Subject: New record turntable, 200 a year

Hello,

We sell hi-fi through specialist dealers and want a manual record turntable with its own pivoted arm. Buyers choose it by eye as well as by ear, so the platter should dominate and the deck beneath it stay slim.

It plays 33⅓ and 45 rpm, held within 0.5% in rooms from 15 to 30 °C. Each speed can be trimmed by at least 5% either way, and 33⅓ is reached within 10 s. Dealers are tired of perished drives: nothing in the drive should need replacing in ten years, though fresh oil is fine.

Records follow IEC 60098: a 7.24 mm hole and grooves from 146 to 58 mm radius. A record and its clamp weigh up to 1 kg. Cartridges weigh 5 to 10 g, have M2.5 screws 12.7 mm apart, and track at 15 to 25 mN. Owners swap them, so arm height must adjust over 5 mm and read to 0.05 mm. The stylus must lift at least 3 mm clear of the record without a hand on the arm. Some owners later fit another arm, with its pivot 211 to 223 mm from the spindle.

It must stand on a shelf 500 mm wide and 420 mm deep, power plug included. One person sets it up, so nothing lifted in one go may exceed 12 kg. Power comes from our 24 V, 1 A supply with a 5.5 x 2.1 mm plug; the arm's lead has a five-pin DIN plug.

Works cost should stay under 2,000 euros, with at most 5,000 euros for tooling. We have a general precision workshop, and nearby firms for castings, mouldings, sheet work, grinding, heat treatment, plating, spark erosion and electronics.

Regards,
Product manager

**Design reasoning**

**What the brief fixes**

The 12 kg limit caps the platter, and the bearing must carry it with a record and clamp, for which I allow 12 N. The stylus needs a stable pivot, yet height, reach, tracking force and cartridge position must all adjust. At 200 a year, 5,000 euros of tooling rules out dies and moulds for the large pieces. I cut them from stock and buy the ball races and the micrometer.

**The main choices**

| Question | Chosen | Alternative | Why it loses |
|---|---|---|---|
| Drive | motor on the platter's own spindle | belt and side motor | a rubber belt ages, and the motor stands beside the platter |
| Platter | aluminium, 315 x 50 mm | brass, same size | 9.65 kg x 8.5/2.7 = 30 kg |
| Arm | 239 mm effective length | about 305 mm | pivot some 290 mm out; a longer deck and a heavier arm |
| Arm pivot | two crossed axes in ball races | single point | the arm can roll as it is handled |
| Reach | arm set off-centre in a turning base | sliding base | needs a long slot and guides in a slim deck |

**A platter one person can lift**

The platter weighs 9.65 kg and its acrylic mat 0.21 kg. It lifts off the rotor by hand. Friction drives it: 97 N x 0.2 x 37 mm mean radius gives 0.7 N m, about eight times the expected motor torque. A cone in its underside finds the record pin as it is lowered.

With the rotor, and taken as a solid disc, its inertia is ½ x 10.6 x 0.1575² = 0.13 kg m². Reaching 33⅓ rpm in 10 s takes 0.13 x 3.49 / 10 = 0.045 N m plus drag. I aim for 0.09 N m, an estimate still to be tested.

**A motor without iron teeth**

An eight-pole ring magnet, 94 mm across, turns 1 mm above four flat coils. With no teeth there is no cogging. The coils form two pairs, 90 electrical degrees apart, each driven from its own field sensor.

Solid aluminium under the magnet would act as a brake, so the deck is open there except for four spokes, 8 mm wide and 5 mm thick. Sharing 116 N, each carries 29 N over 33 mm: 29 x 33/2 / 33.3 = 14 MPa in bending, without counting the cover's help.

A disc with 90 slots gives 50 pulses a second at 33⅓ rpm and 67.5 at 45. The board compares this rate with a trimmed value and corrects the coil current, so a steady load or a warmer sensor leaves no lasting speed error. The model has only the bare board and coils so far: the circuit, and the trimmed value's drift with heat, are still to be worked out.

**A quiet bearing under 116 N**

The rotating parts weigh about 104 N; the record and clamp make it 116 N. Rolling bearings would pass their noise to the record, so a ground 13.96 mm journal runs in an oiled 14 mm bronze sleeve. The play of 0.04 mm over about 32 mm lets the platter's rim rise or fall by about 0.2 mm.

One 9 mm ball carries the weight on an acetal pad. On a flat pad the mean contact pressure would be about 150 MPa; a shallow dimple of 5 mm radius brings it to about 33 MPa. A screwed cap with an O-ring keeps the oil in.

**An arm that can be set and reset**

- **Reach.** The base's centre is 227 mm from the spindle and the arm stands 20 mm off it. Turning the base sets the pivot distance; the arm's mount is then turned back to aim it.
- **Height.** A bought micrometer head lifts the pillar 0.5 mm a turn, with marks of 0.02 mm. It pushes 38.7 mm off the pillar's axis, so the mount guides the pillar over 44 mm to keep it from jamming.
- **Tilt play.** Two M4 x 0.5 screws set the play of the tilt races. A slip of only 10° would change it by 0.5 x 10/360 = 0.014 mm, so each screw has a lock nut as well as thread lock.
- **Tube.** The carbon tube, 11 x 9 x 150 mm, weighs 7.3 g; aluminium would weigh 12.7 g.
- **Tracking force.** The counterweight weighs 1.29 N. Moving it 1 mm changes the force by 1.29 / 239 = 5.4 mN.
- **Lift.** A cam raises a curved bar under the arm. Thick silicone oil slows its fall.
- **Parking.** A magnet in the rest holds a ferritic steel collar on the arm.

**Pieces, materials and processes**

| Pieces | Material | Process and what it asks |
|---|---|---|
| Platter, rotor, bearing housing, arm base | aluminium 6061, anodised | turned; fits cut in one holding, then masked |
| Deck | aluminium 6061, anodised | milled from plate; round inside corners, both seats in one set-up |
| Spindle | 16MnCr5 | turned, case-hardened, ground; relief beside the seat |
| Sleeve; thrust cap; pad | phosphor bronze; brass; acetal | turned; lead-in chamfers |
| Speed disc | stainless 304 | laser-cut, then bored true |
| Clamp and backing rings | mild steel, zinc plated | laser-cut; each of one thickness |
| Pillar, swing shaft, counterweight, feet | stainless 303 | turned; a thread relief on the feet |
| Collar | stainless 430 | turned |
| Pivot screws and their nuts | 11SMnPb30, blackened | turned, the nuts from hexagon bar |
| Mount, yoke, hub, arm plate, rest | aluminium 6061, polished | turned or milled; inside radii |
| Mat | acrylic | laser-cut |

The granite slab, ring magnet, coils, carbon tube, micrometer, ball races, cartridge, switch, sockets, leads and standard screws are bought.

**Building it from the arm outwards**

1. Build the arm on its pillar: plate, races, lift, yoke, tube, wiring, rest and micrometer.
2. Press the sleeve into its housing, close it with pad, seal and cap, and screw it to the deck.
3. Fit switch, power socket, motor board and cover.
4. Fit mount, arm base, clamp ring and feet; lower in the arm and connect its lead.
5. Stand the deck on the slab. Press the spindle into the rotor, and bond on the backing ring, magnet and speed disc.
6. Add ball and oil, lower the rotor, then seat the platter.
7. Fit cartridge and counterweight; set speeds, alignment, force and height.

**Check against the brief**

| Target | Verdict |
|---|---|
| Slim deck, dominant platter | Met: 15 mm deck, 315 mm platter |
| Speeds within 0.5%, 15 to 30 °C | To be tested |
| Trim of 5% either way | To be tested; estimated 26 to 39 and 35 to 54 rpm |
| 33⅓ rpm within 10 s | To be tested; 5 s before drag, about 6 s with it |
| Ten years without drive parts | To be tested; no belt or brushes, but the pad may creep: its sinking at 33 MPa must be worked out against the 1 mm magnet gap |
| Record hole and grooves | Met: 7.15 mm pin; stylus reaches radius 44 mm |
| 1 kg record and clamp | Spokes met: 14 MPa against about 275 MPa yield; the pad's creep is open |
| Cartridges of 5 to 10 g, 15 to 25 mN | Met by calculation: weight's front face 24 to 35 mm behind the pivot; holes 12.7 mm apart |
| Height over 5 mm, read to 0.05 mm | Met: 6 mm, 0.02 mm marks |
| Lift of 3 mm | Met: 6.2 mm over a 2 mm record; about 3.5 mm with the arm 2 mm low and the piston's play taken up |
| Pivot at 211 to 223 mm | Distance met: 209 to about 245 mm; an arm that doesn't fit the 30 mm bore needs an adapter, not in the model yet |
| Shelf 500 x 420 mm | Met: about 440 x 380 mm at the widest settings; the power plug has 80 mm before it passes the slab |
| 12 kg per lift | Met: platter with mat 9.9 kg, slab 7.8 kg |
| 24 V, 1 A supply | 5.5 x 2.1 mm socket met; current to be tested, estimated peak 11 W |
| Five-pin DIN lead | Met: five-pin socket in the pillar |
| Cost and tooling | Not costed, which must be done before release; stock-cut pieces, laser-cut rings and bought races, tube and micrometer serve them |

Some weak spots stay open:

- With the platter off, an estimated 20 N on the arm base can tip the deck; it needs a tie to the slab.
- The field sensors have no balance trim; a trimmer or matched sensors must be chosen.
- Over the last grooves the counterweight can meet the arm plate before the tilt stop; the plate must be cut back further.
- The azimuth thread has no end stop; one must be added.

design.py (build123d, millimetres) builds the pieces and their assembly, and ends with product, the parts list, where each made piece names the folder of its shop programs. Part 1 of 2:

FILE: design.py
import math

from build123d import *


def polar(r, angle, about=(0, 0)):
    return about[0] + r * math.cos(math.radians(angle)), about[1] + r * math.sin(math.radians(angle))


UP = (Align.CENTER, Align.CENTER, Align.MIN)
PITCH = {2: 0.4, 2.5: 0.45, 3: 0.5, 4: 0.7, 5: 0.8}  # ISO coarse threads
PRESS, SLIDE, RACE_PLAY, PIN_FIT = 0.04, 0.04, 0.012, 0.02  # on the diameter

# Slab and chassis. The chassis's x runs along its front edge.
SLAB, SLAB_T, SLAB_XY = 300, 30, (88, 23)
FOOT_D, FOOT_H, FOOT_NECK, FOOT_STUD, SOLE_D, SOLE_T, SOLE_SINK = 20, 30, 11, 12, 12, 2, 1
CHASSIS_T, CHASSIS_R, CHASSIS_TURN = 15, 95, 24.5
BASE_R, BASE_REACH = 60, 227
TAPER = math.degrees(math.asin((CHASSIS_R - BASE_R) / BASE_REACH))
BASE_XY = polar(BASE_REACH, -TAPER)
FEET = [polar(85, a - CHASSIS_TURN) for a in (115, -104)]  # the third stands under the middle of the arm base
BAY_R, BAY_X, BAY_Y, BAY_DEPTH, BOSS_D, READER_D = 56, (10, 158), (-90, -42), 10, 43, 11  # motor bay in the underside
SPOKE_W, SPOKE_ANGLES, BOSS_SCREW_R = 8, (45, 135), 18.5  # two poles apart, so that no current runs from spoke to spoke
COVER_T, COVER_LAP = 1.5, 8
COVER_SCREWS = [polar(BAY_R + 4, a) for a in (45, 135, 225)] + [(6, -80), (100, -38), (162, -80)] + [polar(BOSS_SCREW_R, a) for a in (30, 150, 270)]
PANEL_Z, SWITCH_X, SWITCH_SINK = 6, 146, 2.5
TRIMMER_X, TRIMMER_Z, TRIMMER_HOLE, LAMP_X, LAMP_D = (92, 104), 4.7, 4.5, 125, 4  # beside the switch
JACK_ANGLE, EARTH_ANGLE, LEAD_CLIP_XY = 81, 73, (120, 20)

# Motor: 8 poles over two pairs of coils on a 22.5 degree grid
BOARD_T, BOARD_Z, BOARD_GAP, BOARD_END, BOARD_BOSS = 1.6, 8.5, 1.5, 133, 7
BOARD_SCREWS = [polar(45, a) for a in (45, 135, 225)] + [(22, -79), (122, -53)]
COIL_D, COIL_BORE, COIL_H, COIL_R = 26, 12, 6.5, 37
COIL_ANGLES = [11.25 + 22.5 * k for k in (0, 3, 8, 11)]
COILS = [polar(COIL_R, a) for a in COIL_ANGLES]
COIL_PADS = [[polar(r, a + side * 27) for r in (35, 38.7)] for a, side in zip(COIL_ANGLES, (-1, 1, -1, 1))]
SUPPLY_PADS, SWITCH_PADS = [(42, -21), (42, -24.7)], [(126, -64 - 3.7 * k) for k in range(3)]
MAGNET_D, MAGNET_BORE, MAGNET_T, BACKING_T, AIR_GAP = 94, 54, 6, 3, 1
DISC_D, DISC_BORE, DISC_T, DISC_SLOTS, TRACK_R, SLOT_L, SLOT_W, READER_ANGLE = 126, 98, 1, 90, 57.5, 6, 2, -60
READER_XY = polar(TRACK_R, READER_ANGLE)

# Main bearing, rotor and platter
JOURNAL_D, JOURNAL_START, JOURNAL_L, ROTOR_SEAT, BALL_D = 14, 1, 37.5, 12, 9  # lengths from the ball's centre
SLEEVE_D, SLEEVE_L, SLEEVE_LIP = 20, 32, 3
HOUSING_D, HOUSING_DOWN, HOUSING_UP, FLANGE_D, FLANGE_T = 28, 39, 12, 46, 4
HOUSING_SCREWS = [polar(BOSS_SCREW_R, a) for a in (90, 210, 330)]
CAP_THREAD, CAP_GRIP, CAP_TAP, CAP_L, CAP_HEAD, SEAL_Z = 22, 10, 11.5, 18, 3, 15.5
PAD_D, PAD_T, PAD_SINK, DIMPLE_D, DIMPLE_DEPTH = 12, 3, 6.5, 10, 0.5
CAP_HOLES = [(-8, 0), (8, 0)]  # for a pin spanner
ROTOR_D, ROTOR_H, REGISTER_D, REGISTER_H, DISC_SEAT, PIN_LEAD = 104, 23, 30, 10, DISC_BORE - 0.03, 6
PLATTER_D, PLATTER_H, PLATTER_GAP, BEVEL_W, BEVEL_H = 315, 50, 4, 8.5, 2.5
MAT_D, MAT_BORE, MAT_T, MAT_SINK = 292, 106, 3, 2
PIN_D, PIN_H, PIN_HOLE = 7.15, 14, 7.5  # for a record's 7.24 centre hole, IEC 60098

# Arm base and mount
BASE_H, BASE_TURN, ARM_OFFSET, ARM_TURN = 25, -3, 20, 3.8
CLAMP_SCREWS, CLAMP_HEAD, CLAMP_SINK, SPARE_HOLE = [polar(44.5, a) for a in (213, 33)], 8, 4.2, (-24, -32)
BASE_BORE, BASE_SPIGOT, BASE_WEB, BASE_POCKET, TAG_XY = 98, 14.5, 20, 52, (-20.5, -ARM_OFFSET)  # underside
CLAMP_T, CLAMP_BORE, CLAMP_BAR = 5, 76, 16
MOUNT_D, MOUNT_H, MOUNT_FOOT = 32, 24, 6
MOUNT_SEAT, WAIST_D, WAIST_H, MOUNT_SCREW_Z, MOUNT_SCREW_SINK = 30, 29, 7, 10, 30  # the mount turns in the base, and a set screw locks its waist
LOCK_ANGLE, LOCK_Z, GUIDE_ANGLE, GUIDE_Z, DOG_D = 60, 17, 0, 14, 2.5
LOCK_THREAD, KNOB_D, KNOB_Z = 8, 10, (9.5, 14.5)
MICROMETER_XY, ANVIL_D, ANVIL_H, ANVIL_PIN = (36.5, -13), 8, 5, 5
HEIGHT_RANGE, BASE_RANGE, AIM_RANGE = (-2, 4), (-48, 238), (-81, 175)

# Pillar and arm plate; heights are above the arm base, and the parked arm points to -y
PILLAR_D, PILLAR_SEAT, PILLAR_DOWN, KEYWAY_DEPTH = 20, 18, 42, 2.4
PLATE_Z, PLATE_T, LOBE_T, LOBE_X = 27, 6, 3.5, 28
PLATE_TOP = PLATE_Z + PLATE_T
SWING_RACE, TILT_RACE = (6, 13, 5), (3, 7, 3)  # bearings 686 and 683
SWING_BORE, TILT_BORE = SWING_RACE[1] + RACE_PLAY / 2, TILT_RACE[1] + RACE_PLAY / 2  # the middle of H6, so that the rings slide when their play is set
SOCKET_D, SOCKET_H, SOCKET_Z, LEAD_ANGLE, LEAD_Z, LEAD_L = 14, 6, 11 - PILLAR_DOWN, 225, 12, 25  # sunk in the pillar, whose bore carries the lead's plug
SOCKET_PINS = [polar(3.5, a) for a in (150, 30, 210, -30, 90)]  # five-pin 240 degree DIN, IEC 60130-9; the last is earth
RACE_Z, SHAFT_NUT_H, NUT_SLOT = (21, 7), 6, 1.5  # the races lie below the plate, whose press fit would pinch them
DRUM_D, DRUM_H, SHAFT_SEAT, SHAFT_BORE, THREAD_Z = 16, 4, 8, (3.5, 4.5), 2.2
BIAS_ANGLE, BIAS_Z, BIAS_D, BIAS_H, BIAS_FLANGE, BIAS_STEM, BIAS_DISC_T = 127, 4, 11, 11, 4, 4, 2  # anti-skate weight
BIAS_XY, KNOT_ANGLE = polar(23, BIAS_ANGLE), BIAS_ANGLE - 70
SWING, STOP_R = 71, 14.5  # the stylus reaches radius 44, inside a single's last groove

# Yoke and arm; heights are above the tilt axis
AXIS_Z, OFFSET, LIFTED = 51, 20, 1.6
TILT_RANGE = (-6.4, 2)
YOKE_W, YOKE_D, CHEEK, YOKE_ROOM, YOKE_T = 50, 20, 6, 9.5, 4.5
TOP_SCREWS, TOP_SINK, PLUG_D = [(x, y) for x in (-22, 22) for y in (-7, 7)], 2.1, 5.5
HUB_D, HUB_L, HUB_FACE, PIVOT_L, PIVOT_NUT_T = 17, 35, 7, 11, 2.2
RING_D, RING_END, COLLAR_D, SLEEVE_END, NUT_T, COLLAR_START, COLLAR_END = 16, 20, 14, 38, 5.5, 44, 66
WEIGHT_D, WEIGHT_L, WEIGHT_Y, WEIGHT_GROOVE = 34, 20, 27, (3, 0.7)
HUB_SEAT, STUB_D, STUB_START, STUB_END, WEIGHT_SCREW_Z, COLLAR_THREAD, COLLAR_TAP, SMALL_TAP = 10, 8, 19, 52, 5, 16, 11.5, 4.5
TUBE_D, TUBE_END = 11, 201
TUBE_BORE, TUBE_START, SHELL_SPIGOT, WAY_D, BUSH_L = 9, 51, 8, 4, 6  # the way of the signal wires
SHELL_X, SHELL_R, SHELL_UNDER, SHELL_CHAMFER, FINGER_W, FINGER_T = 6, 6.5, 2.5, 2, 7.5, 3
CARTRIDGE_XY, CARTRIDGE_H, CARTRIDGE_SCREWS, STYLUS_Y = (8, -29), 18, [(-6.35, 0), (6.35, 0)], -9.5  # half-inch mount, IEC 60098
SLOT_ENDS, SWIVEL, CARTRIDGE_PLATE_T, CHEESE_HEAD = (-8, 6), 2, 3.5, 4.5  # the swivel brings the offset angle to 23 degrees
CARTRIDGE_PINS = [(x, z) for z in (-5, -9) for x in (-2, 2)]
WIRE_D, WIRE_XYZ, WIRE_ANGLE, WIRE_SINK = 1.5, (9.8, -3, 4.5), 25, 6
WIRE_BENDS, WIRE_TIP = [(8, 28, 40), (1.5, 40, 5)], 2  # straight before, angle, radius

# Lift and rest
BAR_R, BAR_W, BAR_T, BAR_ANGLES, STRIP_T, STRIP_ANGLES = 32, 4.5, 5, (-163, -81), 1, (-162, -84)
LIFT_ANGLE, LIFT_TURN, NECK_D, NECK_H, BAR_SCREW_R = -105, 39, 11, 9.5, 37.5
LIFT_XY = polar(BAR_R, LIFT_ANGLE)
BAR_PIN_XY, BAR_PIN_D = polar(BAR_R, -86), 2.5  # keeps the bar from turning
LIFT_W, LIFT_L, LIFT_H, LIFT_SCREW_SINK = 14, 10, 19.5, 3.2  # under the arm plate
CAM_D, CAM_DROP, CAM_UP, CAM_DOWN, CAM_ENDS, CAM_FLAT_END, CAM_BORE_END = 10, 11, 4.8, 3.2, (-2.7, 15.5), 4.3, -3.5
CAM_GROOVE, CAM_ROOT = (11.8, 13.8), 7.5  # for a 7.5 x 1.5 O-ring
PISTON_D, PISTON_FOOT, ROD_D, LIFT_BORE_TOP, SPRING_D, SPRING_WIRE = 8, 2, 4, 1, 5.6, 0.4
LEVER_D, LEVER_L, LEVER_X, LEVER_UP, LEVER_THROW = 3.5, 53, 8.5, 15, 50
REST_Y, REST_T = -58, 5.5
REST_SCREWS, REST_SINK, CATCH_D, CATCH_T = (0, 7), 3.5, 4, 3

CHASSIS_Z = SLAB_T + FOOT_H
CHASSIS_TOP = CHASSIS_Z + CHASSIS_T
ROTOR_Z = CHASSIS_TOP + AIR_GAP + DISC_T
BALL_Z = CHASSIS_TOP - HOUSING_DOWN + CAP_L - PAD_SINK + PAD_T - DIMPLE_DEPTH + BALL_D / 2
BALL_CONE = BALL_D * math.sqrt(2) - 2 * JOURNAL_START
PLATTER_Z = CHASSIS_TOP + PLATTER_GAP
SEAT_DEPTH = ROTOR_Z + ROTOR_H - PLATTER_Z
SPINDLE_SEAT_END = ROTOR_Z + ROTOR_H + REGISTER_H - BALL_Z
SPINDLE_L = PLATTER_Z + PLATTER_H + PIN_H - BALL_Z
SWIVEL_STOP = math.degrees(math.acos((FINGER_W + CHEESE_HEAD) / math.dist(*CARTRIDGE_SCREWS)))  # the screws' heads meet the headshell
RISE = math.sin(math.radians(LIFTED)) * math.cos(math.radians(OFFSET))  # of the lifted arm, per mm of its length
BAR_TOP = AXIS_Z + BAR_R * RISE - COLLAR_D / 2 - STRIP_T
PISTON_Z = PLATE_Z - CAM_DROP + CAM_UP
SPRING_L = PLATE_Z + LIFT_BORE_TOP - PISTON_Z - PISTON_FOOT
REST_Z = AXIS_Z - REST_Y * RISE - PLATE_TOP
STOP_XY = polar(STOP_R, 180 - OFFSET - SWING - math.degrees(math.asin((YOKE_D / 2 + 1.5) / STOP_R)))

CHASSIS_AT = Location((0, 0, CHASSIS_Z), CHASSIS_TURN)
BOARD_AT = CHASSIS_AT * Location((0, 0, BOARD_Z - BOARD_T))
SWITCH_AT = CHASSIS_AT * Location((SWITCH_X, BAY_Y[0], PANEL_Z), (90, 0, 0))
BASE_AT = Location((*polar(BASE_REACH, CHASSIS_TURN - TAPER), CHASSIS_TOP), BASE_TURN)
ARM_AT = BASE_AT * Location((0, -ARM_OFFSET, BASE_H), ARM_TURN)
LIFT_AT = ARM_AT * Location((*LIFT_XY, PLATE_Z), LIFT_TURN)
CAM_AT = LIFT_AT * Pos(0, 0, -CAM_DROP)
YOKE_AT = ARM_AT * Location((0, 0, AXIS_Z), -OFFSET)
HUB_AT = YOKE_AT * Rot(-LIFTED, 0, 0)
WAND_AT = HUB_AT * Rot(0, 0, OFFSET)
SHELL_AT = WAND_AT * Pos(0, -TUBE_END)
SLOT_AT = SHELL_AT * Location((*CARTRIDGE_XY, SHELL_UNDER), -OFFSET)
CARTRIDGE_AT = SLOT_AT * Location((0, 0, -CARTRIDGE_PLATE_T), -SWIVEL)
FORWARD = Rot(90, 0, 0)  # lays a turned piece's axis along -y
LAMP_AT = Pos(LAMP_X, -CHASSIS_R, PANEL_Z) * FORWARD  # in the chassis
CATCH_AT = Pos(COLLAR_D / 2, 0, REST_Z - 1) * Rot(0, 90, 0)  # in the rest, midway between the lifted and the lowered arm


def radial(r, angle, z=0):
    """A place on a round wall, with its z pointing outward."""
    return Location((*polar(r, angle), z), angle) * Rot(0, 90, 0)


def section(*corners):
    """Half section of a turned piece, from corners (diameter, z) or (diameter, z, chamfer)."""
    with BuildSketch(Plane.XZ) as half:
        Polygon(*[(d / 2, z) for d, z, *_ in corners], align=None)
        for d, z, size in (c for c in corners if len(c) == 3):
            chamfer(half.vertices().sort_by_distance((d / 2, z, 0))[0], size)
    return half.sketch


def outline(*corners):
    """A flat outline, from corners (x, y) or (x, y, radius)."""
    with BuildSketch() as flat:
        Polygon(*[c[:2] for c in corners], align=None)
        for x, y, radius in (c for c in corners if len(c) == 3):
            fillet(flat.vertices().sort_by_distance((x, y, 0))[0], radius)
    return flat.sketch


def drop(big, small, centre):
    """Two circles and their outer tangents; the big one lies at the origin."""
    way, spread = math.degrees(math.atan2(centre[1], centre[0])), math.degrees(math.acos((big - small) / math.hypot(*centre)))
    with BuildSketch() as flat:
        Polygon(polar(big, way - spread), polar(small, way - spread, centre), polar(small, way + spread, centre), polar(big, way + spread), align=None)
        Circle(big)
        with Locations(centre):
            Circle(small)
    return flat.sketch


def bay(grow=0, end=BAY_X[1], front=BAY_Y[0]):
    """Outline of the motor bay, grown for its cover or shrunk for its board."""
    with BuildSketch() as flat:
        Circle(BAY_R + grow)
        with Locations((BAY_X[0] - grow, front)):
            Rectangle(end - BAY_X[0] + grow, BAY_Y[1] + grow - front, align=Align.MIN)
        fillet([v for v in flat.vertices() if v.Y < -10], 6)
    return flat.sketch


def holes(places, d, depth=None, z=0):
    with Locations(*[p if isinstance(p, Location) else (*p, z) for p in places]):
        Hole(d / 2, depth)


def tapped(places, d, depth, z=0, pitch=None):
    """Blind threads, drilled three pitches deeper."""
    pitch = pitch or PITCH[d]
    holes(places, d, depth, z)
    holes(places, d - pitch, depth + 3 * pitch, z)


# Deck


def make_chassis():
    with BuildPart() as chassis:
        extrude(drop(CHASSIS_R, BASE_R, BASE_XY), CHASSIS_T)
        chamfer(chassis.edges().filter_by(Plane.XY), 0.5)
        with BuildSketch():
            add(bay())
            Circle(BOSS_D / 2, mode=Mode.SUBTRACT)
        extrude(amount=BAY_DEPTH, mode=Mode.SUBTRACT)
        with BuildSketch() as windows:  # solid metal under the magnet would brake it; the motor cover ties the boss from below
            Circle(BAY_R)
            Circle(FLANGE_D / 2, mode=Mode.SUBTRACT)
            for angle in SPOKE_ANGLES:
                Rectangle(2 * CHASSIS_R, SPOKE_W, angle, mode=Mode.SUBTRACT)
            fillet(windows.vertices().filter_by(lambda v: abs(v.Y) > 1), 5.5)
        extrude(amount=CHASSIS_T, mode=Mode.SUBTRACT)
        with Locations(*[(*p, BOARD_Z) for p in BOARD_SCREWS]):
            Cylinder(BOARD_BOSS / 2, BAY_DEPTH - BOARD_Z, align=UP)
        holes([(0, 0)], HOUSING_D)
        holes([BASE_XY], BASE_BORE)
        holes([READER_XY], READER_D)
        holes(BOARD_SCREWS, 3)
        tapped(HOUSING_SCREWS, 3, 7.5, CHASSIS_T)
        tapped([*COVER_SCREWS, LEAD_CLIP_XY], 3, 6)
        holes(FEET, 8)
        holes([Pos(SWITCH_X, -CHASSIS_R, PANEL_Z) * FORWARD], 9, SWITCH_SINK)
        holes([Pos(SWITCH_X, -CHASSIS_R, PANEL_Z) * FORWARD], 5.2, 6)
        holes([Pos(x, -CHASSIS_R, TRIMMER_Z) * FORWARD for x in TRIMMER_X], TRIMMER_HOLE, 6)
        holes([LAMP_AT], LAMP_D, 6)
        holes([radial(CHASSIS_R, JACK_ANGLE, PANEL_Z)], 8, 10)
        holes([radial(CHASSIS_R, JACK_ANGLE, PANEL_Z)], 7, CHASSIS_R - BAY_R + 1)
        tapped([radial(CHASSIS_R, EARTH_ANGLE, PANEL_Z)], 3, 7)
    return chassis.part


def make_foot():
    tip = SOLE_T - SOLE_SINK - FOOT_H
    with BuildPart() as foot:  # knurled, M8 x 1: screws out 3 mm for levelling, and a thin nut locks it
        revolve(section((0, tip), (SOLE_D + 3, tip), (FOOT_D, tip + 5), (FOOT_D, -FOOT_NECK, 0.5), (6.6, -FOOT_NECK), (6.6, 1.5 - FOOT_NECK), (8, 1.5 - FOOT_NECK),
                        (8, FOOT_STUD, 0.7), (0, FOOT_STUD)))
        holes([(0, 0)], SOLE_D + 0.2, SOLE_SINK, tip)
    return foot.part


def make_motor_cover():
    with BuildPart() as cover:
        extrude(bay(COVER_LAP, BAY_X[1] + COVER_LAP, 1 - CHASSIS_R), COVER_T)
        holes([(0, 0)], HOUSING_D + 2)
        holes(COVER_SCREWS, 3.4)
    return cover.part


def make_motor_board():
    with BuildPart() as board:
        extrude(bay(-BOARD_GAP, BOARD_END, BAY_Y[0] + BOARD_GAP), BOARD_T)
        holes([(0, 0)], BOSS_D + 2)
        holes(BOARD_SCREWS, 3.2)
    return board.part


def make_bearing_housing():
    d, tap = HOUSING_D - SLIDE, CAP_TAP - HOUSING_DOWN
    with BuildPart() as housing:
        revolve(section((CAP_THREAD, -HOUSING_DOWN), (d, -HOUSING_DOWN, 0.5), (d, 0), (FLANGE_D, 0, 0.3), (FLANGE_D, FLANGE_T, 0.3), (HOUSING_D, FLANGE_T),
                        (HOUSING_D, HOUSING_UP, 0.5), (SLEEVE_D, HOUSING_UP, 0.5), (SLEEVE_D, tap + 2.5), (CAP_THREAD - 1, tap + 1.5), (CAP_THREAD - 1, tap), (CAP_THREAD, tap)))
        holes(HOUSING_SCREWS, 3.4)
    return housing.part


def make_bearing_sleeve():
    d = SLEEVE_D + PRESS
    with BuildPart() as sleeve:  # the recess in its lip catches the oil
        revolve(section((JOURNAL_D, -SLEEVE_L), (d, -SLEEVE_L, 0.5), (d, 0), (24, 0), (24, SLEEVE_LIP, 0.3), (19, SLEEVE_LIP), (19, 1.5), (JOURNAL_D, 1.5, 0.5)))
    return sleeve.part


def make_thrust_cap():
    nose = SLEEVE_D - 0.1
    with BuildPart() as cap:  # M22 x 1, with the groove of a 17 x 1.5 O-ring
        revolve(section((0, -CAP_HEAD), (HOUSING_D - 1, -CAP_HEAD, 0.5), (HOUSING_D - 1, 0), (20.5, 0), (20.5, 2), (CAP_THREAD, 2), (CAP_THREAD, CAP_GRIP, 0.7), (nose, CAP_GRIP),
                        (nose, SEAL_Z - 1), (17.6, SEAL_Z - 1), (17.6, SEAL_Z + 1), (nose, SEAL_Z + 1), (nose, CAP_L, 0.4), (PAD_D, CAP_L),
                        (PAD_D, CAP_L - PAD_SINK), (0, CAP_L - PAD_SINK)))
        holes(CAP_HOLES, 3, 3, -CAP_HEAD)
    return cap.part


def make_thrust_pad():
    with BuildPart() as pad:
        revolve(section((0, 0), (PAD_D - 0.2, 0, 0.4), (PAD_D - 0.2, PAD_T, 0.4), (0, PAD_T)))
        with Locations((0, 0, PAD_T - DIMPLE_DEPTH + DIMPLE_D / 2)):
            Sphere(DIMPLE_D / 2, mode=Mode.SUBTRACT)
    return pad.part


def make_spindle(stock=0):
    d, seat, pin = JOURNAL_D - SLIDE + stock, ROTOR_SEAT + PRESS + stock, PIN_D + stock
    with BuildPart() as spindle:  # a 90 degree cone centres the thrust ball; the pin's M4 takes a record clamp
        revolve(section((0, BALL_D / math.sqrt(2)), (BALL_CONE, JOURNAL_START), (d, JOURNAL_START, 0.5), (d, JOURNAL_L), (ROTOR_SEAT - 0.6, JOURNAL_L), (ROTOR_SEAT - 0.6, JOURNAL_L + 2),
                        (seat, JOURNAL_L + 2), (seat, SPINDLE_SEAT_END, 0.5), (pin, SPINDLE_SEAT_END, 0.8), (pin, SPINDLE_L, 0.3), (0, SPINDLE_L)))
        tapped([(0, 0)], 4, 7, SPINDLE_L)
    return spindle.part

def make_rotor():
    room, shoulder, hub = MAGNET_T + BACKING_T - DISC_T, BALL_Z + JOURNAL_L - ROTOR_Z, REGISTER_D - 0.06
    with BuildPart() as rotor:  # the spindle's press fit swells the register by 0.02
        revolve(section((MAGNET_D + 0.2, -DISC_T), (DISC_SEAT, -DISC_T, 0.2), (DISC_SEAT, 0), (ROTOR_D, 0, 0.3), (ROTOR_D, ROTOR_H, 0.5), (hub, ROTOR_H), (hub, ROTOR_H + REGISTER_H, 1),
                        (ROTOR_SEAT, ROTOR_H + REGISTER_H), (ROTOR_SEAT, shoulder, 0.5), (HOUSING_D + 4, shoulder), (HOUSING_D + 4, room), (MAGNET_D + 0.2, room)))
    return rotor.part


def ring(outside, bore, high):
    with BuildPart() as part:
        Cylinder(outside / 2, high, align=UP)
        Hole(bore / 2)
    return part.part

def make_backing_ring():
    return ring(MAGNET_D - 0.4, MAGNET_BORE, BACKING_T)


def make_speed_disc():
    with BuildPart() as disc:  # its bore centres it on the rotor within 0.03: run-out would be heard as wow
        with BuildSketch():
            Circle(DISC_D / 2)
            Circle(DISC_BORE / 2, mode=Mode.SUBTRACT)
            with PolarLocations(TRACK_R, DISC_SLOTS):
                SlotOverall(SLOT_L, SLOT_W, mode=Mode.SUBTRACT)
        extrude(amount=DISC_T)
        chamfer(disc.edges().group_by(Axis.Z)[-1].sort_by_distance((0, 0, 0))[0], 0.2)
    return disc.part


def make_platter():
    floor, ceiling = PLATTER_H - MAT_SINK, SEAT_DEPTH + REGISTER_H + 1
    with BuildPart() as platter:  # a cone finds the record pin; the friction of its weight on the rotor drives it, with eight times the motor's torque
        revolve(section((ROTOR_D + 2, 0), (PLATTER_D, 0, 0.5), (PLATTER_D, PLATTER_H - BEVEL_H), (PLATTER_D - 2 * BEVEL_W, PLATTER_H), (MAT_D + 1, PLATTER_H), (MAT_D + 1, floor),
                        (MAT_BORE - 1, floor), (MAT_BORE - 1, PLATTER_H), (PIN_HOLE, PLATTER_H), (PIN_HOLE, ceiling, PIN_LEAD), (REGISTER_D, ceiling),
                        (REGISTER_D, SEAT_DEPTH, 0.5), (ROTOR_D + 2, SEAT_DEPTH)))
    return platter.part


def make_mat():
    return ring(MAT_D, MAT_BORE, MAT_T)  # its glue is elastic, as acrylic grows more than the platter


# Arm base, mount and pillar


def make_arm_base():
    d, spigot, side = 2 * BASE_R, BASE_BORE - 0.1, Pos(0, -ARM_OFFSET) * radial(BASE_R, 0, BASE_H - MOUNT_SCREW_Z)
    with BuildPart() as base:
        revolve(section((0, -BASE_SPIGOT), (spigot, -BASE_SPIGOT, 1), (spigot, 0), (d, 0, 0.5), (d, BASE_H - BEVEL_H), (d - 16, BASE_H), (0, BASE_H)))
        holes([(0, -ARM_OFFSET)], MOUNT_SEAT)
        holes([(0, -ARM_OFFSET)], BASE_POCKET, BASE_SPIGOT + BASE_H - BASE_WEB, -BASE_SPIGOT)
        holes([side], 5, BASE_R)
        holes([side], 6.5, MOUNT_SCREW_SINK)
        tapped([TAG_XY], 3, 7, BASE_H - BASE_WEB)
        holes(CLAMP_SCREWS, 4.5)
        holes(CLAMP_SCREWS, CLAMP_HEAD, CLAMP_SINK, BASE_H)
        tapped([SPARE_HOLE], 3, 5, BASE_H)
    return base.part


def make_clamp_ring():
    with BuildPart() as clamp:  # its bar carries the third foot, which stays in its place when the base is turned
        Cylinder(BASE_BORE / 2 + 7, CLAMP_T, align=UP)
        with BuildSketch() as windows:
            Circle(CLAMP_BORE / 2)
            Rectangle(CLAMP_BORE, CLAMP_BAR, mode=Mode.SUBTRACT)
            fillet(windows.vertices(), 4)
        extrude(amount=CLAMP_T, mode=Mode.SUBTRACT)
        holes(CLAMP_SCREWS, 4)
        holes([(0, 0)], 8)
    return clamp.part


def make_mount():
    seat, low, high = MOUNT_SEAT - SLIDE, -MOUNT_SCREW_Z - WAIST_H / 2, WAIST_H / 2 - MOUNT_SCREW_Z
    with BuildPart() as mount:  # it guides the pillar over more than the micrometer's offset, so that the pillar can't cock
        extrude(drop(MOUNT_D / 2, 7.5, MICROMETER_XY), MOUNT_FOOT)
        Cylinder(MOUNT_D / 2, MOUNT_H, align=UP)
        revolve(section((0, -BASE_WEB), (seat, -BASE_WEB, 0.5), (seat, low), (WAIST_D, low), (WAIST_D, high), (seat, high), (seat, 0), (0, 0)))
        Hole(PILLAR_D / 2)
        holes([MICROMETER_XY], ANVIL_PIN)
        holes([radial(MOUNT_D / 2, LOCK_ANGLE, LOCK_Z), radial(MOUNT_D / 2, GUIDE_ANGLE, GUIDE_Z)], 4, 8)
    return mount.part


def make_anvil():
    pin = ANVIL_PIN + PRESS
    with BuildPart() as anvil:
        revolve(section((0, -5), (pin, -5, 0.4), (pin, 0), (ANVIL_D, 0), (ANVIL_D, ANVIL_H, 0.4), (0, ANVIL_H)))
    return anvil.part


def make_lock_screw():
    with BuildPart() as screw:  # M4 thumb screw, knurled
        revolve(section((0, 0), (4, 0, 0.5), (4, LOCK_THREAD), (3, LOCK_THREAD), (3, KNOB_Z[0]), (KNOB_D, KNOB_Z[0], 0.4), (KNOB_D, KNOB_Z[1], 0.4), (0, KNOB_Z[1])))
    return screw.part


def make_pillar():
    d, seat, race, wide, (high, low) = PILLAR_D - SLIDE, PILLAR_SEAT + PRESS, SWING_BORE, SWING_RACE[2], RACE_Z
    free, core, shoulder = SWING_RACE[1] + 0.3, SWING_RACE[1] - 2, SOCKET_Z + SOCKET_H
    with BuildPart() as pillar:  # it slides in grease
        revolve(section((SOCKET_D, -PILLAR_DOWN, 0.3), (d, -PILLAR_DOWN, 0.5), (d, PLATE_Z), (seat, PLATE_Z), (seat, PLATE_TOP, 0.4), (free, PLATE_TOP), (free, PLATE_Z),
                        (race, high + wide), (race, high), (core, high), (core, low + wide), (race, low + wide), (race, low), (free, low - 1), (free, shoulder), (SOCKET_D, shoulder)))
        holes([radial(PILLAR_D / 2, 0, SOCKET_Z + SOCKET_H / 2)], 2.5, 4)
        with BuildSketch(radial(PILLAR_D / 2, 0, GUIDE_Z - sum(HEIGHT_RANGE) / 2)):  # keyway: guides and stops the pillar
            SlotOverall(HEIGHT_RANGE[1] - HEIGHT_RANGE[0] + DOG_D, DOG_D + 0.1)
        extrude(amount=-KEYWAY_DEPTH, mode=Mode.SUBTRACT)
    return pillar.part


def make_arm_plate():
    with BuildPart() as plate:  # cut back behind the pivot, where the counterweight dips
        extrude(outline((-2.5, -62, 1), (11, -62, 2), (24, -30, 3), (24, -19.5, 3), (44, -19.5, 5), (44, -6, 5), (32, 3, 3), (18, 3, 2), (13, 13.5, 12), (-6, 17, 4),
                        (-19, 28.5, 1), (-27, 27, 1), (-24.5, 15.5, 1), (-20, 12.5, 1.6), (-28, 11.5, 1), (-27, -12, 10)), PLATE_T)
        with Locations((LOBE_X, -25, 0)):
            Box(25, 35, PLATE_T - LOBE_T, align=Align.MIN, mode=Mode.SUBTRACT)
        Hole(PILLAR_SEAT / 2)
        holes([LIFT_XY], NECK_D)
        holes([MICROMETER_XY], 6.1)
        holes([BAR_PIN_XY], BAR_PIN_D + 0.3)
        holes([STOP_XY], 3 - PIN_FIT)
        holes([BIAS_XY], 3)
        with Locations((*polar(LIFT_L, LIFT_TURN, LIFT_XY), PLATE_T)):
            CounterBoreHole(1.7, 3, LIFT_SCREW_SINK)
        holes([(x, REST_Y) for x in REST_SCREWS], 2.4)
        holes([(x, REST_Y) for x in REST_SCREWS], 4.2, REST_SINK)
    return plate.part


def make_swing_shaft():
    d, seat, shoulder, end = SWING_RACE[0] - RACE_PLAY, SHAFT_SEAT + PRESS, RACE_Z[0] + SWING_RACE[2] - PLATE_TOP, RACE_Z[1] - SHAFT_NUT_H - PLATE_TOP
    with BuildPart() as shaft:  # hollow for the wires, M6 x 0.75 at its foot; the anti-skate thread is glued into a hole in the drum's groove
        revolve(section((SHAFT_BORE[0], end), (d, end, 0.5), (d, shoulder), (8, shoulder), (8, 0.7), (DRUM_D, 0.7), (DRUM_D, THREAD_Z - 0.5), (DRUM_D - 1, THREAD_Z - 0.5), (DRUM_D - 1, THREAD_Z + 0.5),
                        (DRUM_D, THREAD_Z + 0.5), (DRUM_D, DRUM_H), (seat, DRUM_H), (seat, DRUM_H + YOKE_T, 0.4), (SHAFT_BORE[1], DRUM_H + YOKE_T, 0.5), (SHAFT_BORE[1], 1), (SHAFT_BORE[0], 1)))
        holes([radial(DRUM_D / 2, KNOT_ANGLE, THREAD_Z)], 1.3, 3)
    return shaft.part


def make_shaft_nut():
    with BuildPart() as nut:  # M6 x 0.75, slotted for a forked driver; its nose bears on the inner ring alone
        revolve(section((6, -SHAFT_NUT_H), (10, -SHAFT_NUT_H, 0.3), (10, -1), (8, 0), (6, 0)))
        with Locations((0, 0, -SHAFT_NUT_H)):
            Box(12, NUT_SLOT, 2 * NUT_SLOT, mode=Mode.SUBTRACT)
    return nut.part


def make_bias_weight():
    with BuildPart() as weight:  # the thread is knotted in its counterbore
        revolve(section((3, 0), (BIAS_D, 0, 0.3), (BIAS_D, BIAS_FLANGE, 0.3), (BIAS_STEM, BIAS_FLANGE), (BIAS_STEM, BIAS_H, 0.5), (1.5, BIAS_H), (1.5, 2.5), (3, 2.5)))
    return weight.part


def make_bias_disc():
    with BuildPart() as disc:  # lifts off the stem and passes the thread; none to three give 1.1 to 2.2 mN at the stylus
        add(ring(BIAS_D, BIAS_STEM + 0.3, BIAS_DISC_T))
        Box(BIAS_D, 2, BIAS_DISC_T, align=(Align.MIN, Align.CENTER, Align.MIN), mode=Mode.SUBTRACT)
    return disc.part


# Yoke and arm


def make_yoke():
    x, inner, floor = YOKE_W / 2, YOKE_W / 2 - CHEEK, -YOKE_ROOM - YOKE_T
    with BuildPart() as yoke:
        with BuildSketch(Plane.XZ):
            add(outline((-x, floor, 2), (x, floor, 2), (x, YOKE_ROOM), (inner, YOKE_ROOM), (inner, -YOKE_ROOM, 6.5), (-inner, -YOKE_ROOM, 6.5), (-inner, YOKE_ROOM), (-x, YOKE_ROOM)))
        extrude(amount=YOKE_D / 2, both=True)
        Hole(SHAFT_SEAT / 2)
        holes([radial(x, 0)], 4)
        tapped(TOP_SCREWS, 2, SMALL_TAP, YOKE_ROOM)
    return yoke.part


def make_top_plate():
    with BuildPart() as plate:
        Box(YOKE_W, YOKE_D, YOKE_T, align=UP)
        chamfer(plate.edges().group_by(Axis.Z)[-1], 0.2)
        Hole(PLUG_D / 2)
        with Locations(*[(*p, YOKE_T) for p in TOP_SCREWS]):
            CounterBoreHole(1.2, 2.1, TOP_SINK)
    return plate.part


def make_plug():
    d = PLUG_D - 0.05
    with BuildPart() as plug:  # shuts the hole through which the wires are led down
        revolve(section((0, 0), (d, 0, 0.3), (d, YOKE_T - 0.5), (2, YOKE_T + 0.2), (0, YOKE_T + 0.2)))
    return plug.part


def make_pivot_screw():
    d, _, wide = TILT_RACE
    with BuildPart() as screw:  # M4 x 0.5; its shoulder bears on the inner ring
        revolve(section((0, -wide), (d - RACE_PLAY, -wide, 0.3), (d - RACE_PLAY, 0), (4, 0, 0.2), (4, PIVOT_L, 0.4), (0, PIVOT_L)))
        with Locations((0, 0, PIVOT_L)):
            Box(5, 1, 2, mode=Mode.SUBTRACT)
    return screw.part


def make_pivot_nut():
    with BuildPart() as nut:  # M4 x 0.5; it leaves the screw's slot free, so that the screw can be held as the nut is tightened
        with BuildSketch():
            RegularPolygon(3.5, 6, major_radius=False)
        extrude(amount=PIVOT_NUT_T)
        revolve(section((4, 0), (7.3, 0), (8.5, 0.35), (8.5, PIVOT_NUT_T - 0.35), (7.3, PIVOT_NUT_T), (4, PIVOT_NUT_T)), mode=Mode.INTERSECT)
    return nut.part


def make_hub():
    x, race, wide = HUB_L / 2, TILT_BORE, TILT_RACE[2]
    with BuildPart() as hub:
        revolve(Rot(0, 90, 0) * section((race, -x), (12, -x), (HUB_D, -9), (HUB_D, 9), (12, x), (race, x), (race, x - wide), (5.5, x - wide), (5.5, x - wide - 1.5), (0, x - wide - 1.5),
                                        (0, wide + 1.5 - x), (5.5, wide + 1.5 - x), (5.5, wide - x), (race, wide - x)), Axis.X)
        with Locations(radial(HUB_FACE, OFFSET - 90)):
            CounterBoreHole(HUB_SEAT / 2, RING_D / 2 + 0.25, 0)
        Hole(WAY_D / 2)
    return hub.part


def make_arm_sleeve():
    stub, seat = STUB_D - SLIDE, HUB_SEAT + PRESS
    with BuildPart() as sleeve:  # its tail is the counterweight's stub, whose shoulder keeps the weight off the yoke
        revolve(section((0, -STUB_END), (stub, -STUB_END, 0.5), (stub, -STUB_START), (HUB_SEAT - 0.4, -STUB_START), (HUB_SEAT - 0.4, -10), (seat, -9), (seat, HUB_FACE), (RING_D, HUB_FACE),
                        (RING_D, RING_END, 0.3), (COLLAR_D, RING_END), (COLLAR_D, SLEEVE_END, 0.3), (0, SLEEVE_END)))
        tapped([(0, 0)], 10, COLLAR_TAP, SLEEVE_END, 0.75)
        holes([(0, 0)], 5, SLEEVE_END + 2.5, SLEEVE_END)
        holes([FORWARD], WAY_D)
    return sleeve.part


def make_azimuth_nut():
    with BuildPart() as nut:  # M10 x 0.75
        with BuildSketch():
            RegularPolygon(COLLAR_D / 2, 6, major_radius=False)
        extrude(amount=NUT_T)
        revolve(section((10, 0), (COLLAR_D + 0.6, 0), (17, 0.7), (17, NUT_T - 0.7), (COLLAR_D + 0.6, NUT_T), (10, NUT_T)), mode=Mode.INTERSECT)
    return nut.part


def make_collar():
    long, floor = COLLAR_END - COLLAR_START, TUBE_START - COLLAR_START
    with BuildPart() as collar:  # turns on its M10 x 0.75 to set the azimuth; of ferritic steel, for the rest's magnet
        revolve(section((6, -COLLAR_THREAD), (10, -COLLAR_THREAD, 0.6), (10, -1.5), (9, -1.5), (9, 0), (COLLAR_D, 0, 0.3), (COLLAR_D, long, 0.3),
                        (TUBE_D + 0.1, long), (TUBE_D + 0.1, floor), (6, floor)))
    return collar.part


def make_counterweight():
    z, (wide, deep) = WEIGHT_L / 2, WEIGHT_GROOVE
    with BuildPart() as weight:
        revolve(section((STUB_D, -z, 0.3), (WEIGHT_D, -z, 0.3), (WEIGHT_D, -wide / 2), (WEIGHT_D - 2 * deep, 0), (WEIGHT_D, wide / 2), (WEIGHT_D, z, 0.3), (STUB_D, z, 0.3)))
        holes([radial(WEIGHT_D / 2, 0, WEIGHT_SCREW_Z)], 4, WEIGHT_D / 2)  # lock screw
    return weight.part


def make_headshell():
    finger = Location(CARTRIDGE_XY, -OFFSET)
    left, right = [tuple((finger * Pos(x, 13.5)).position)[:2] for x in (-FINGER_W / 2, FINGER_W / 2)]
    crank = outline((-SHELL_X, 0), (-SHELL_X, -4.5), (10.7, -8.5, 5), left, right, (8.4, 0))
    with BuildPart() as shell:
        extrude(Pos(0, 0, -SHELL_R) * crank, 2 * SHELL_R)
        with Locations((SHELL_X, 0, SHELL_UNDER)):
            Box(20, 50, 20, align=(Align.MIN, Align.CENTER, Align.MAX), mode=Mode.SUBTRACT)
        chamfer(shell.edges().filter_by(Axis.Y).group_by(Axis.X)[0], SHELL_CHAMFER)
        with BuildSketch(Plane(Pos(0, 0, SHELL_UNDER) * finger)):
            add(outline((-FINGER_W / 2, -11.5, 1.5), (FINGER_W / 2, -11.5, 1.5), (FINGER_W / 2, 13.5), (-FINGER_W / 2, 13.5)))
            with Locations((0, sum(SLOT_ENDS) / 2)):
                SlotCenterToCenter(SLOT_ENDS[1] - SLOT_ENDS[0], 3.2, rotation=90, mode=Mode.SUBTRACT)
        extrude(amount=FINGER_T)
        Cylinder(TUBE_BORE / 2 - 0.05, SHELL_SPIGOT, rotation=(-90, 0, 0), align=UP)
        holes([FORWARD], WAY_D, 9)
        holes([Pos(WIRE_XYZ) * radial(0, WIRE_ANGLE)], WIRE_D + 0.05, WIRE_SINK)
    return shell.part


def make_cartridge_plate():
    with BuildPart() as plate:
        with BuildSketch():
            RectangleRounded(19, 13, 1.5)
        extrude(amount=CARTRIDGE_PLATE_T)
        Hole(1.5)
        holes(CARTRIDGE_SCREWS, 2.7)
    return plate.part


def make_finger_lift():
    with BuildPart() as wire:
        with BuildLine():
            end, way = Vector(), Vector(1, 0)
            for straight, angle, radius in WIRE_BENDS:
                bend = JernArc(Line(end, end + way * straight) @ 1, way, radius, -angle)
                end, way = bend @ 1, bend % 1
            Line(end, end + way * WIRE_TIP)
        with BuildSketch(Plane.YZ):
            Circle(WIRE_D / 2)
        sweep()
    return wire.part


# Lift and rest


def make_lift_body():
    reach = [LIFT_W / 2 * math.tan(a) + math.copysign(LEVER_D / 2 / math.cos(a), a) for a in map(math.radians, (LEVER_UP, LEVER_UP - LEVER_THROW))]
    with BuildPart() as body:
        with BuildSketch():
            with Locations((LIFT_L / 2, 0)):
                SlotCenterToCenter(LIFT_L, LIFT_W)
        extrude(amount=-LIFT_H)
        Cylinder(NECK_D / 2 - 0.03, NECK_H, align=UP)
        Hole(ROD_D / 2)
        holes([(0, 0)], PISTON_D, LIFT_H + LIFT_BORE_TOP, -LIFT_H)
        holes([radial(LIFT_L + LIFT_W / 2, 0, -CAM_DROP)], CAM_D, LIFT_L + LIFT_W / 2 - CAM_BORE_END)
        holes([(LIFT_L, 0)], 3, CAM_DROP)
        with BuildSketch(Plane.XZ):  # the slot's ends stop the lever
            with Locations((LEVER_X, sum(reach) / 2 - CAM_DROP)):
                SlotOverall(reach[0] - reach[1], LEVER_D + 0.2, rotation=90)
        extrude(amount=LIFT_W, mode=Mode.SUBTRACT)
    return body.part


def make_lift_cam():
    d, (near, far) = CAM_D - 0.05, CAM_GROOVE
    with BuildPart() as cam:  # the piston rests on one flat when up, on the other when down; the O-ring's drag holds 0.6 N at the lever's tip
        revolve(Rot(0, 90, 0) * section((0, CAM_ENDS[0]), (d, CAM_ENDS[0], 0.4), (d, near), (CAM_ROOT, near), (CAM_ROOT, far), (d, far), (d, CAM_ENDS[1], 0.4), (0, CAM_ENDS[1])), Axis.X)
        with Locations(Pos(0, 0, CAM_UP), Rot(-LEVER_THROW, 0, 0) * Pos(0, 0, CAM_DOWN)):
            Box(2 * CAM_FLAT_END, 2 * CAM_D, CAM_D, align=UP, mode=Mode.SUBTRACT)
        holes([Pos(LEVER_X, 0) * Rot(90 - LEVER_UP, 0, 0)], LEVER_D)
    return cam.part


def make_lift_lever():
    d, seat = LEVER_D - SLIDE, CAM_D / 2
    with BuildPart() as lever:  # it goes through the cam at full section
        revolve(section((0, 1 - seat), (d, 1 - seat, 0.3), (d, seat), (LEVER_D, seat), (LEVER_D, LEVER_L, 0.6), (0, LEVER_L)))
    return lever.part


def make_lift_piston():
    foot, rod, top = PISTON_D - 0.06, ROD_D - SLIDE, BAR_TOP - PISTON_Z - 0.3
    with BuildPart() as piston:  # 500,000 cSt silicone oil on its rod slows the fall to a second; the foot runs dry and lets the air by
        revolve(section((0, 0), (foot, 0, 0.2), (foot, PISTON_FOOT), (rod, PISTON_FOOT), (rod, top, 0.3), (0, top)))
    return piston.part

def make_lift_spring():
    return ring(SPRING_D, SPRING_D - 2 * SPRING_WIRE, SPRING_L)


def arc(angles, width):
    with BuildSketch() as flat:
        with BuildLine(mode=Mode.PRIVATE):
            middle = CenterArc((0, 0), BAR_R, angles[0], angles[1] - angles[0])
        SlotArc(middle, width)
    return flat.sketch


def make_lift_bar():
    with BuildPart() as bar:
        with BuildSketch() as flat:
            add(arc(BAR_ANGLES, BAR_W))
            with Locations(Rot(0, 0, LIFT_ANGLE) * Pos(BAR_R + 1, 0)):
                SlotOverall(9, 7.5)
            fillet(flat.vertices().filter_by(lambda v: abs(abs(math.hypot(v.X, v.Y) - BAR_R) - BAR_W / 2) < 0.01 and math.dist((v.X, v.Y), LIFT_XY) < 6), 2.5)
        extrude(amount=-BAR_T)
        holes([LIFT_XY], ROD_D)
        holes([BAR_PIN_XY], BAR_PIN_D - PIN_FIT)
        holes([radial(BAR_SCREW_R, LIFT_ANGLE, -BAR_T / 2)], 2.5, BAR_SCREW_R - BAR_R)
    return bar.part


def make_lift_strip():
    with BuildPart() as strip:
        extrude(arc(STRIP_ANGLES, 2), STRIP_T)
    return strip.part

def make_arm_rest():
    r, z = COLLAR_D / 2, REST_Z
    with BuildPart() as rest:
        with BuildSketch(Plane.XZ):
            add(outline((-2.5, 0), (r + 3.5, 0), (r + 3.5, z + r + 4.3, 9), (-3, z + r + 4.3, 1.5), (-3, z + r + 0.6, 1.5), (0, z + r + 0.6), (0, z - r - 0.3), (-6, z - r - 0.3, 0.5),
                        (-6, z - r - 4, 1.5), (-2.5, z - r - 7.5, 3)))
            with Locations((0, z - 0.65)):
                SlotCenterToCenter(2.5, 2 * r, rotation=90, mode=Mode.SUBTRACT)
        extrude(amount=REST_T / 2, both=True)
        tapped([(x, 0) for x in REST_SCREWS], 2, SMALL_TAP)
        holes([CATCH_AT * Pos(0, 0, 4)], CATCH_D + 0.05, 5)
    return rest.part


# Bought parts


def hex_socket(af, depth, z):
    with BuildSketch(Plane.XY.offset(z)) as key:
        RegularPolygon(af / 2, 6, major_radius=False)
    return Solid.extrude(key.sketch.face(), (0, 0, -depth))


def cap_screw(d, length):
    head, af = {2: (3.8, 1.5), 3: (5.5, 2.5), 4: (7, 3)}[d]
    with BuildPart() as screw:
        revolve(section((0, -length), (d, -length, 0.12 * d), (d, 0), (head, 0), (head, d, 0.08 * d), (0, d)))
        add(hex_socket(af, 0.55 * d, d), mode=Mode.SUBTRACT)
    return screw.part


def make_button_screw():
    with BuildPart() as screw:
        revolve(section((0, -6), (3, -6, 0.36), (3, 0), (5.7, 0), (5.7, 0.25), (5.2, 0.66), (4, 1.3), (2.4, 1.65), (0, 1.65)))
        add(hex_socket(2, 1, 1.65), mode=Mode.SUBTRACT)
    return screw.part


def set_screw(d, length):
    with BuildPart() as screw:
        revolve(section((0, -length), (d, -length, 0.12 * d), (d, 0), (0, 0)))
        add(hex_socket(d / 2, 0.39 * length, 0), mode=Mode.SUBTRACT)
    return screw.part


def make_guide_screw():
    with BuildPart() as screw:
        add(set_screw(4, 6))
        Cylinder(DOG_D / 2, 8, align=(Align.CENTER, Align.CENTER, Align.MAX))
        add(hex_socket(2, 2.3, 0), mode=Mode.SUBTRACT)
    return screw.part


def dowel(d, length):
    with BuildPart() as pin:
        revolve(section((0, 0), (d, 0, d / 10), (d, length, d / 10), (0, length)))
    return pin.part


def inner_ring(bore, outside, wide):
    return ring(bore + 0.32 * (outside - bore), bore, wide)


def outer_ring(bore, outside, wide):
    shield, land = bore + 0.32 * (outside - bore) + 0.1, outside - 0.32 * (outside - bore)
    with BuildPart() as race:
        revolve(section((land, 0), (outside, 0), (outside, wide), (land, wide), (land, wide - 0.3), (shield, wide - 0.3), (shield, 0.3), (land, 0.3)))
    return race.part


def make_foot_nut():
    with BuildPart() as nut:
        with BuildSketch():
            RegularPolygon(6.5, 6, major_radius=False)
        extrude(amount=4)
        revolve(section((8, 0), (13, 0), (15.5, 1), (15.5, 3), (13, 4), (8, 4)), mode=Mode.INTERSECT)
    return nut.part


def make_switch_nut():
    with BuildPart() as nut:
        add(ring(8, 5, 2))
        with Locations((0, 0, 2)):
            Box(9, 1, 1.6, mode=Mode.SUBTRACT)
    return nut.part


def make_slab():
    with BuildPart() as slab:
        Box(SLAB, SLAB, SLAB_T, align=UP)
        chamfer(slab.edges().group_by(Axis.Z)[-1], 2)
    return slab.part


def make_switch_body():
    with BuildPart() as switch:
        with Locations((0, 0, -4)):
            Box(8.2, 5.2, 8)
        with Locations(*[(x, 0, -9.5) for x in (-2.5, 0, 2.5)]):
            Box(0.6, 1.5, 3)
        revolve(section((0, 0), (5, 0), (5, 5), (3.6, 5), (2.1, 2.5), (0, 2.5)))
        with Locations((0, 0, 2.5)):
            Sphere(1.55, mode=Mode.SUBTRACT)
    return switch.part


def make_switch_lever():
    with BuildPart() as lever:
        Sphere(1.5)
        revolve(section((0, 0), (1.8, 0), (1.8, 3.5), (4, 3.5), (4, 13.5, 0.6), (0, 13.5)))
    return lever.part


def make_power_socket():
    with BuildPart() as jack:
        revolve(section((0, -13), (6.5, -13), (6.5, -8), (8, -8), (8, 0), (10, 0), (10, 2), (5.6, 2), (5.6, -8), (2, -8), (2, 1), (0, 1)))
    return jack.part


def make_earth_tag():
    with BuildPart() as tag:
        extrude(drop(3, 1.5, (0, -7)), 0.5)
        Hole(1.6)
    return tag.part


def make_signal_socket():
    with BuildPart() as socket:
        Cylinder(SOCKET_D / 2 - 0.03, SOCKET_H, align=UP)
        with Locations(*[(*p, -6) for p in SOCKET_PINS]):
            Cylinder(0.75, SOCKET_H + 7.5, align=UP)
        holes([radial(SOCKET_D / 2, 0, SOCKET_H / 2)], 2.6, 0.5)  # the set screw keys it here, and earths the pillar through its rim
    return socket.part


def make_signal_plug():
    nose = SOCKET_Z + PILLAR_DOWN
    with BuildPart() as plug:
        revolve(section((0, -17), (16, -17, 0.5), (16, -0.5), (SOCKET_D - 0.2, -0.5), (SOCKET_D - 0.2, nose, 0.5), (0, nose)))
        with Locations(radial(0, LEAD_ANGLE, -LEAD_Z)):
            Cylinder(4.4, LEAD_L, align=UP)
        holes(SOCKET_PINS, 1.5, 7, nose)
    return plug.part


def make_lead_clip():
    with BuildPart() as clip:
        with BuildSketch(Plane.XZ):
            Rectangle(13, 1, align=Align.MIN)
            with Locations((0, 4)):
                Circle(4)
                Circle(3.4, mode=Mode.SUBTRACT)
        extrude(amount=4, both=True)
        holes([(9, 0)], 3.4)
    return Pos(-9, 0) * clip.part


def make_phono_plug():
    with BuildPart() as plug:  # IEC 60603-14
        revolve(section((0, 0), (6, 0), (11, 8), (11, 32, 0.5), (8.3, 32), (8.3, 25), (3.2, 25), (3.2, 38, 1), (0, 38)))
    return plug.part


def make_light_pipe():
    with BuildPart() as pipe:
        revolve(section((0, -6), (LAMP_D - 0.1, -6), (LAMP_D - 0.1, 0), (LAMP_D + 1, 0), (LAMP_D + 1, 1.5, 1), (0, 1.5)))
    return pipe.part


def make_foot_pad():
    with BuildPart() as pad:
        revolve(section((0, -SOLE_T), (SOLE_D - 1.9, -SOLE_T), (SOLE_D, 0), (0, 0)))
    return pad.part


def make_micrometer_sleeve():
    with BuildPart() as sleeve:
        revolve(section((3.5, -9), (6, -9), (6, 0), (10, 0), (10, 20), (3.5, 20)))
        with Locations(*[radial(5, -90, z) for z in range(7, 14)]):
            Box(0.2, 2, 0.4, mode=Mode.SUBTRACT)
    return sleeve.part


def make_micrometer_thimble():
    tip = MOUNT_FOOT + ANVIL_H - PLATE_TOP
    with BuildPart() as thimble:  # 25 ticks of 0.02 mm, and a knurled grip above a seam
        revolve(section((0, tip), (3.5, tip), (3.5, 26), (10.1, 26), (10.1, 11), (11, 11), (12.5, 15), (12.5, 18.5), (12, 18.8), (12.5, 19.1), (12.5, 30, 0.4), (9, 30), (9, 33.3),
                        (7.5, 34), (0, 34.5)))
        with Locations(*[radial(6.3, a * 10, 24.5) * Rot(45, 0, 0) for a in range(36)]):
            Box(10, 0.4, 0.4, mode=Mode.SUBTRACT)
        with Locations(*[radial(5.7, a * 14.4, 12) * Rot(0, 10, 0) for a in range(25)]):
            Box(2.4, 0.2, 0.3, mode=Mode.SUBTRACT)
    return thimble.part


def make_cartridge():
    with BuildPart() as cartridge:  # body, pins, cantilever and stylus
        with BuildSketch(Plane.YZ):
            add(outline((7.5, 0), (-7, 0), (-10.5, -9), (-10.5, -14.5), (-2, -15.5), (7.5, -14)))
        extrude(amount=3.5, both=True)
        with BuildSketch():
            RectangleRounded(18, 11, 2)
        extrude(amount=-5)
        holes(CARTRIDGE_SCREWS, 2.5)
        with Locations(*[(x, 7.5, z) for x, z in CARTRIDGE_PINS]):
            Cylinder(0.6, 5, rotation=(-90, 0, 0), align=UP)
        with Locations(Pos(0, STYLUS_Y, 0.6 - CARTRIDGE_H) * Rot(-70, 0, 0) * Pos(0, 0, -0.4)):
            Cylinder(0.25, 7.5, align=UP)
        with Locations((0, STYLUS_Y, -CARTRIDGE_H)):
            Cone(0.03, 0.2, 0.6, align=UP)
    return cartridge.part


def make_cartridge_screw():
    with BuildPart() as screw:
        revolve(section((0, -8), (2.5, -8, 0.3), (2.5, 0), (CHEESE_HEAD, 0), (CHEESE_HEAD, 1.8, 0.3), (0, 1.8)))
        with Locations((0, 0, 1.8)):
            Box(5, 0.7, 1.6, mode=Mode.SUBTRACT)
    return screw.part


def make_clip():
    with BuildPart() as clip:
        revolve(section((1.2, 0), (2.3, 0), (2.3, 9), (1.2, 11), (0, 11), (0, 4.5), (1.2, 4.5)))
    return clip.part


if __name__ == "__main__":
    FLIP, SIDES = Rot(180, 0, 0), (0, 180)
    foot, coil, button, clip, cartridge_screw, pivot = make_foot(), ring(COIL_D, COIL_BORE, COIL_H), make_button_screw(), make_clip(), make_cartridge_screw(), make_pivot_screw()
    small_screw, clips = cap_screw(2, 6), [CARTRIDGE_AT * Location((x, 8.3, z), (-90, 0, 0)) for x, z in CARTRIDGE_PINS]
    swing_races = [ARM_AT * Pos(0, 0, z) for z in RACE_Z]
    tags = [CHASSIS_AT * radial(CHASSIS_R, EARTH_ANGLE, PANEL_Z), BASE_AT * Pos(*TAG_XY, BASE_H - BASE_WEB) * FLIP, Location((22, 228, 0), -115)]
    feet = [*[CHASSIS_AT * Pos(p) for p in FEET], BASE_AT * Pos(0, 0, -CHASSIS_T)]
    lead_clip, phonos = CHASSIS_AT * Pos(LEAD_CLIP_XY) * FLIP, [Location((x, y, 5.5), 65) * Rot(-90, 0, 0) for x, y in ((34, 242), (24, 232))]
    assembly = Compound(children=[
        Location(SLAB_XY) * make_slab(),  # Slab-1
        CHASSIS_AT * make_chassis(),  # Chassis-1
        *[place * foot for place in feet],  # Foot
        *[place * Pos(0, 0, -z) * FLIP * make_foot_nut() for place, z in zip(feet, (0, 0, CLAMP_T))],  # Foot nut
        *[place * Pos(0, 0, SOLE_T - FOOT_H) * make_foot_pad() for place in feet],  # Foot pad
        CHASSIS_AT * Pos(0, 0, -COVER_T) * make_motor_cover(),  # Motor cover-1
        *[CHASSIS_AT * Pos(*p, -COVER_T) * FLIP * button for p in COVER_SCREWS],  # Cover screw
        BOARD_AT * make_motor_board(),  # Motor board-1
        *[BOARD_AT * Pos(p) * FLIP * button for p in BOARD_SCREWS],  # Board screw
        *[BOARD_AT * Pos(*p, BOARD_T) * coil for p in COILS],  # Coil
        SWITCH_AT * make_switch_body(),  # Speed switch-1

        SWITCH_AT * Pos(0, 0, 2.5) * make_switch_lever(),  # Speed switch lever-1
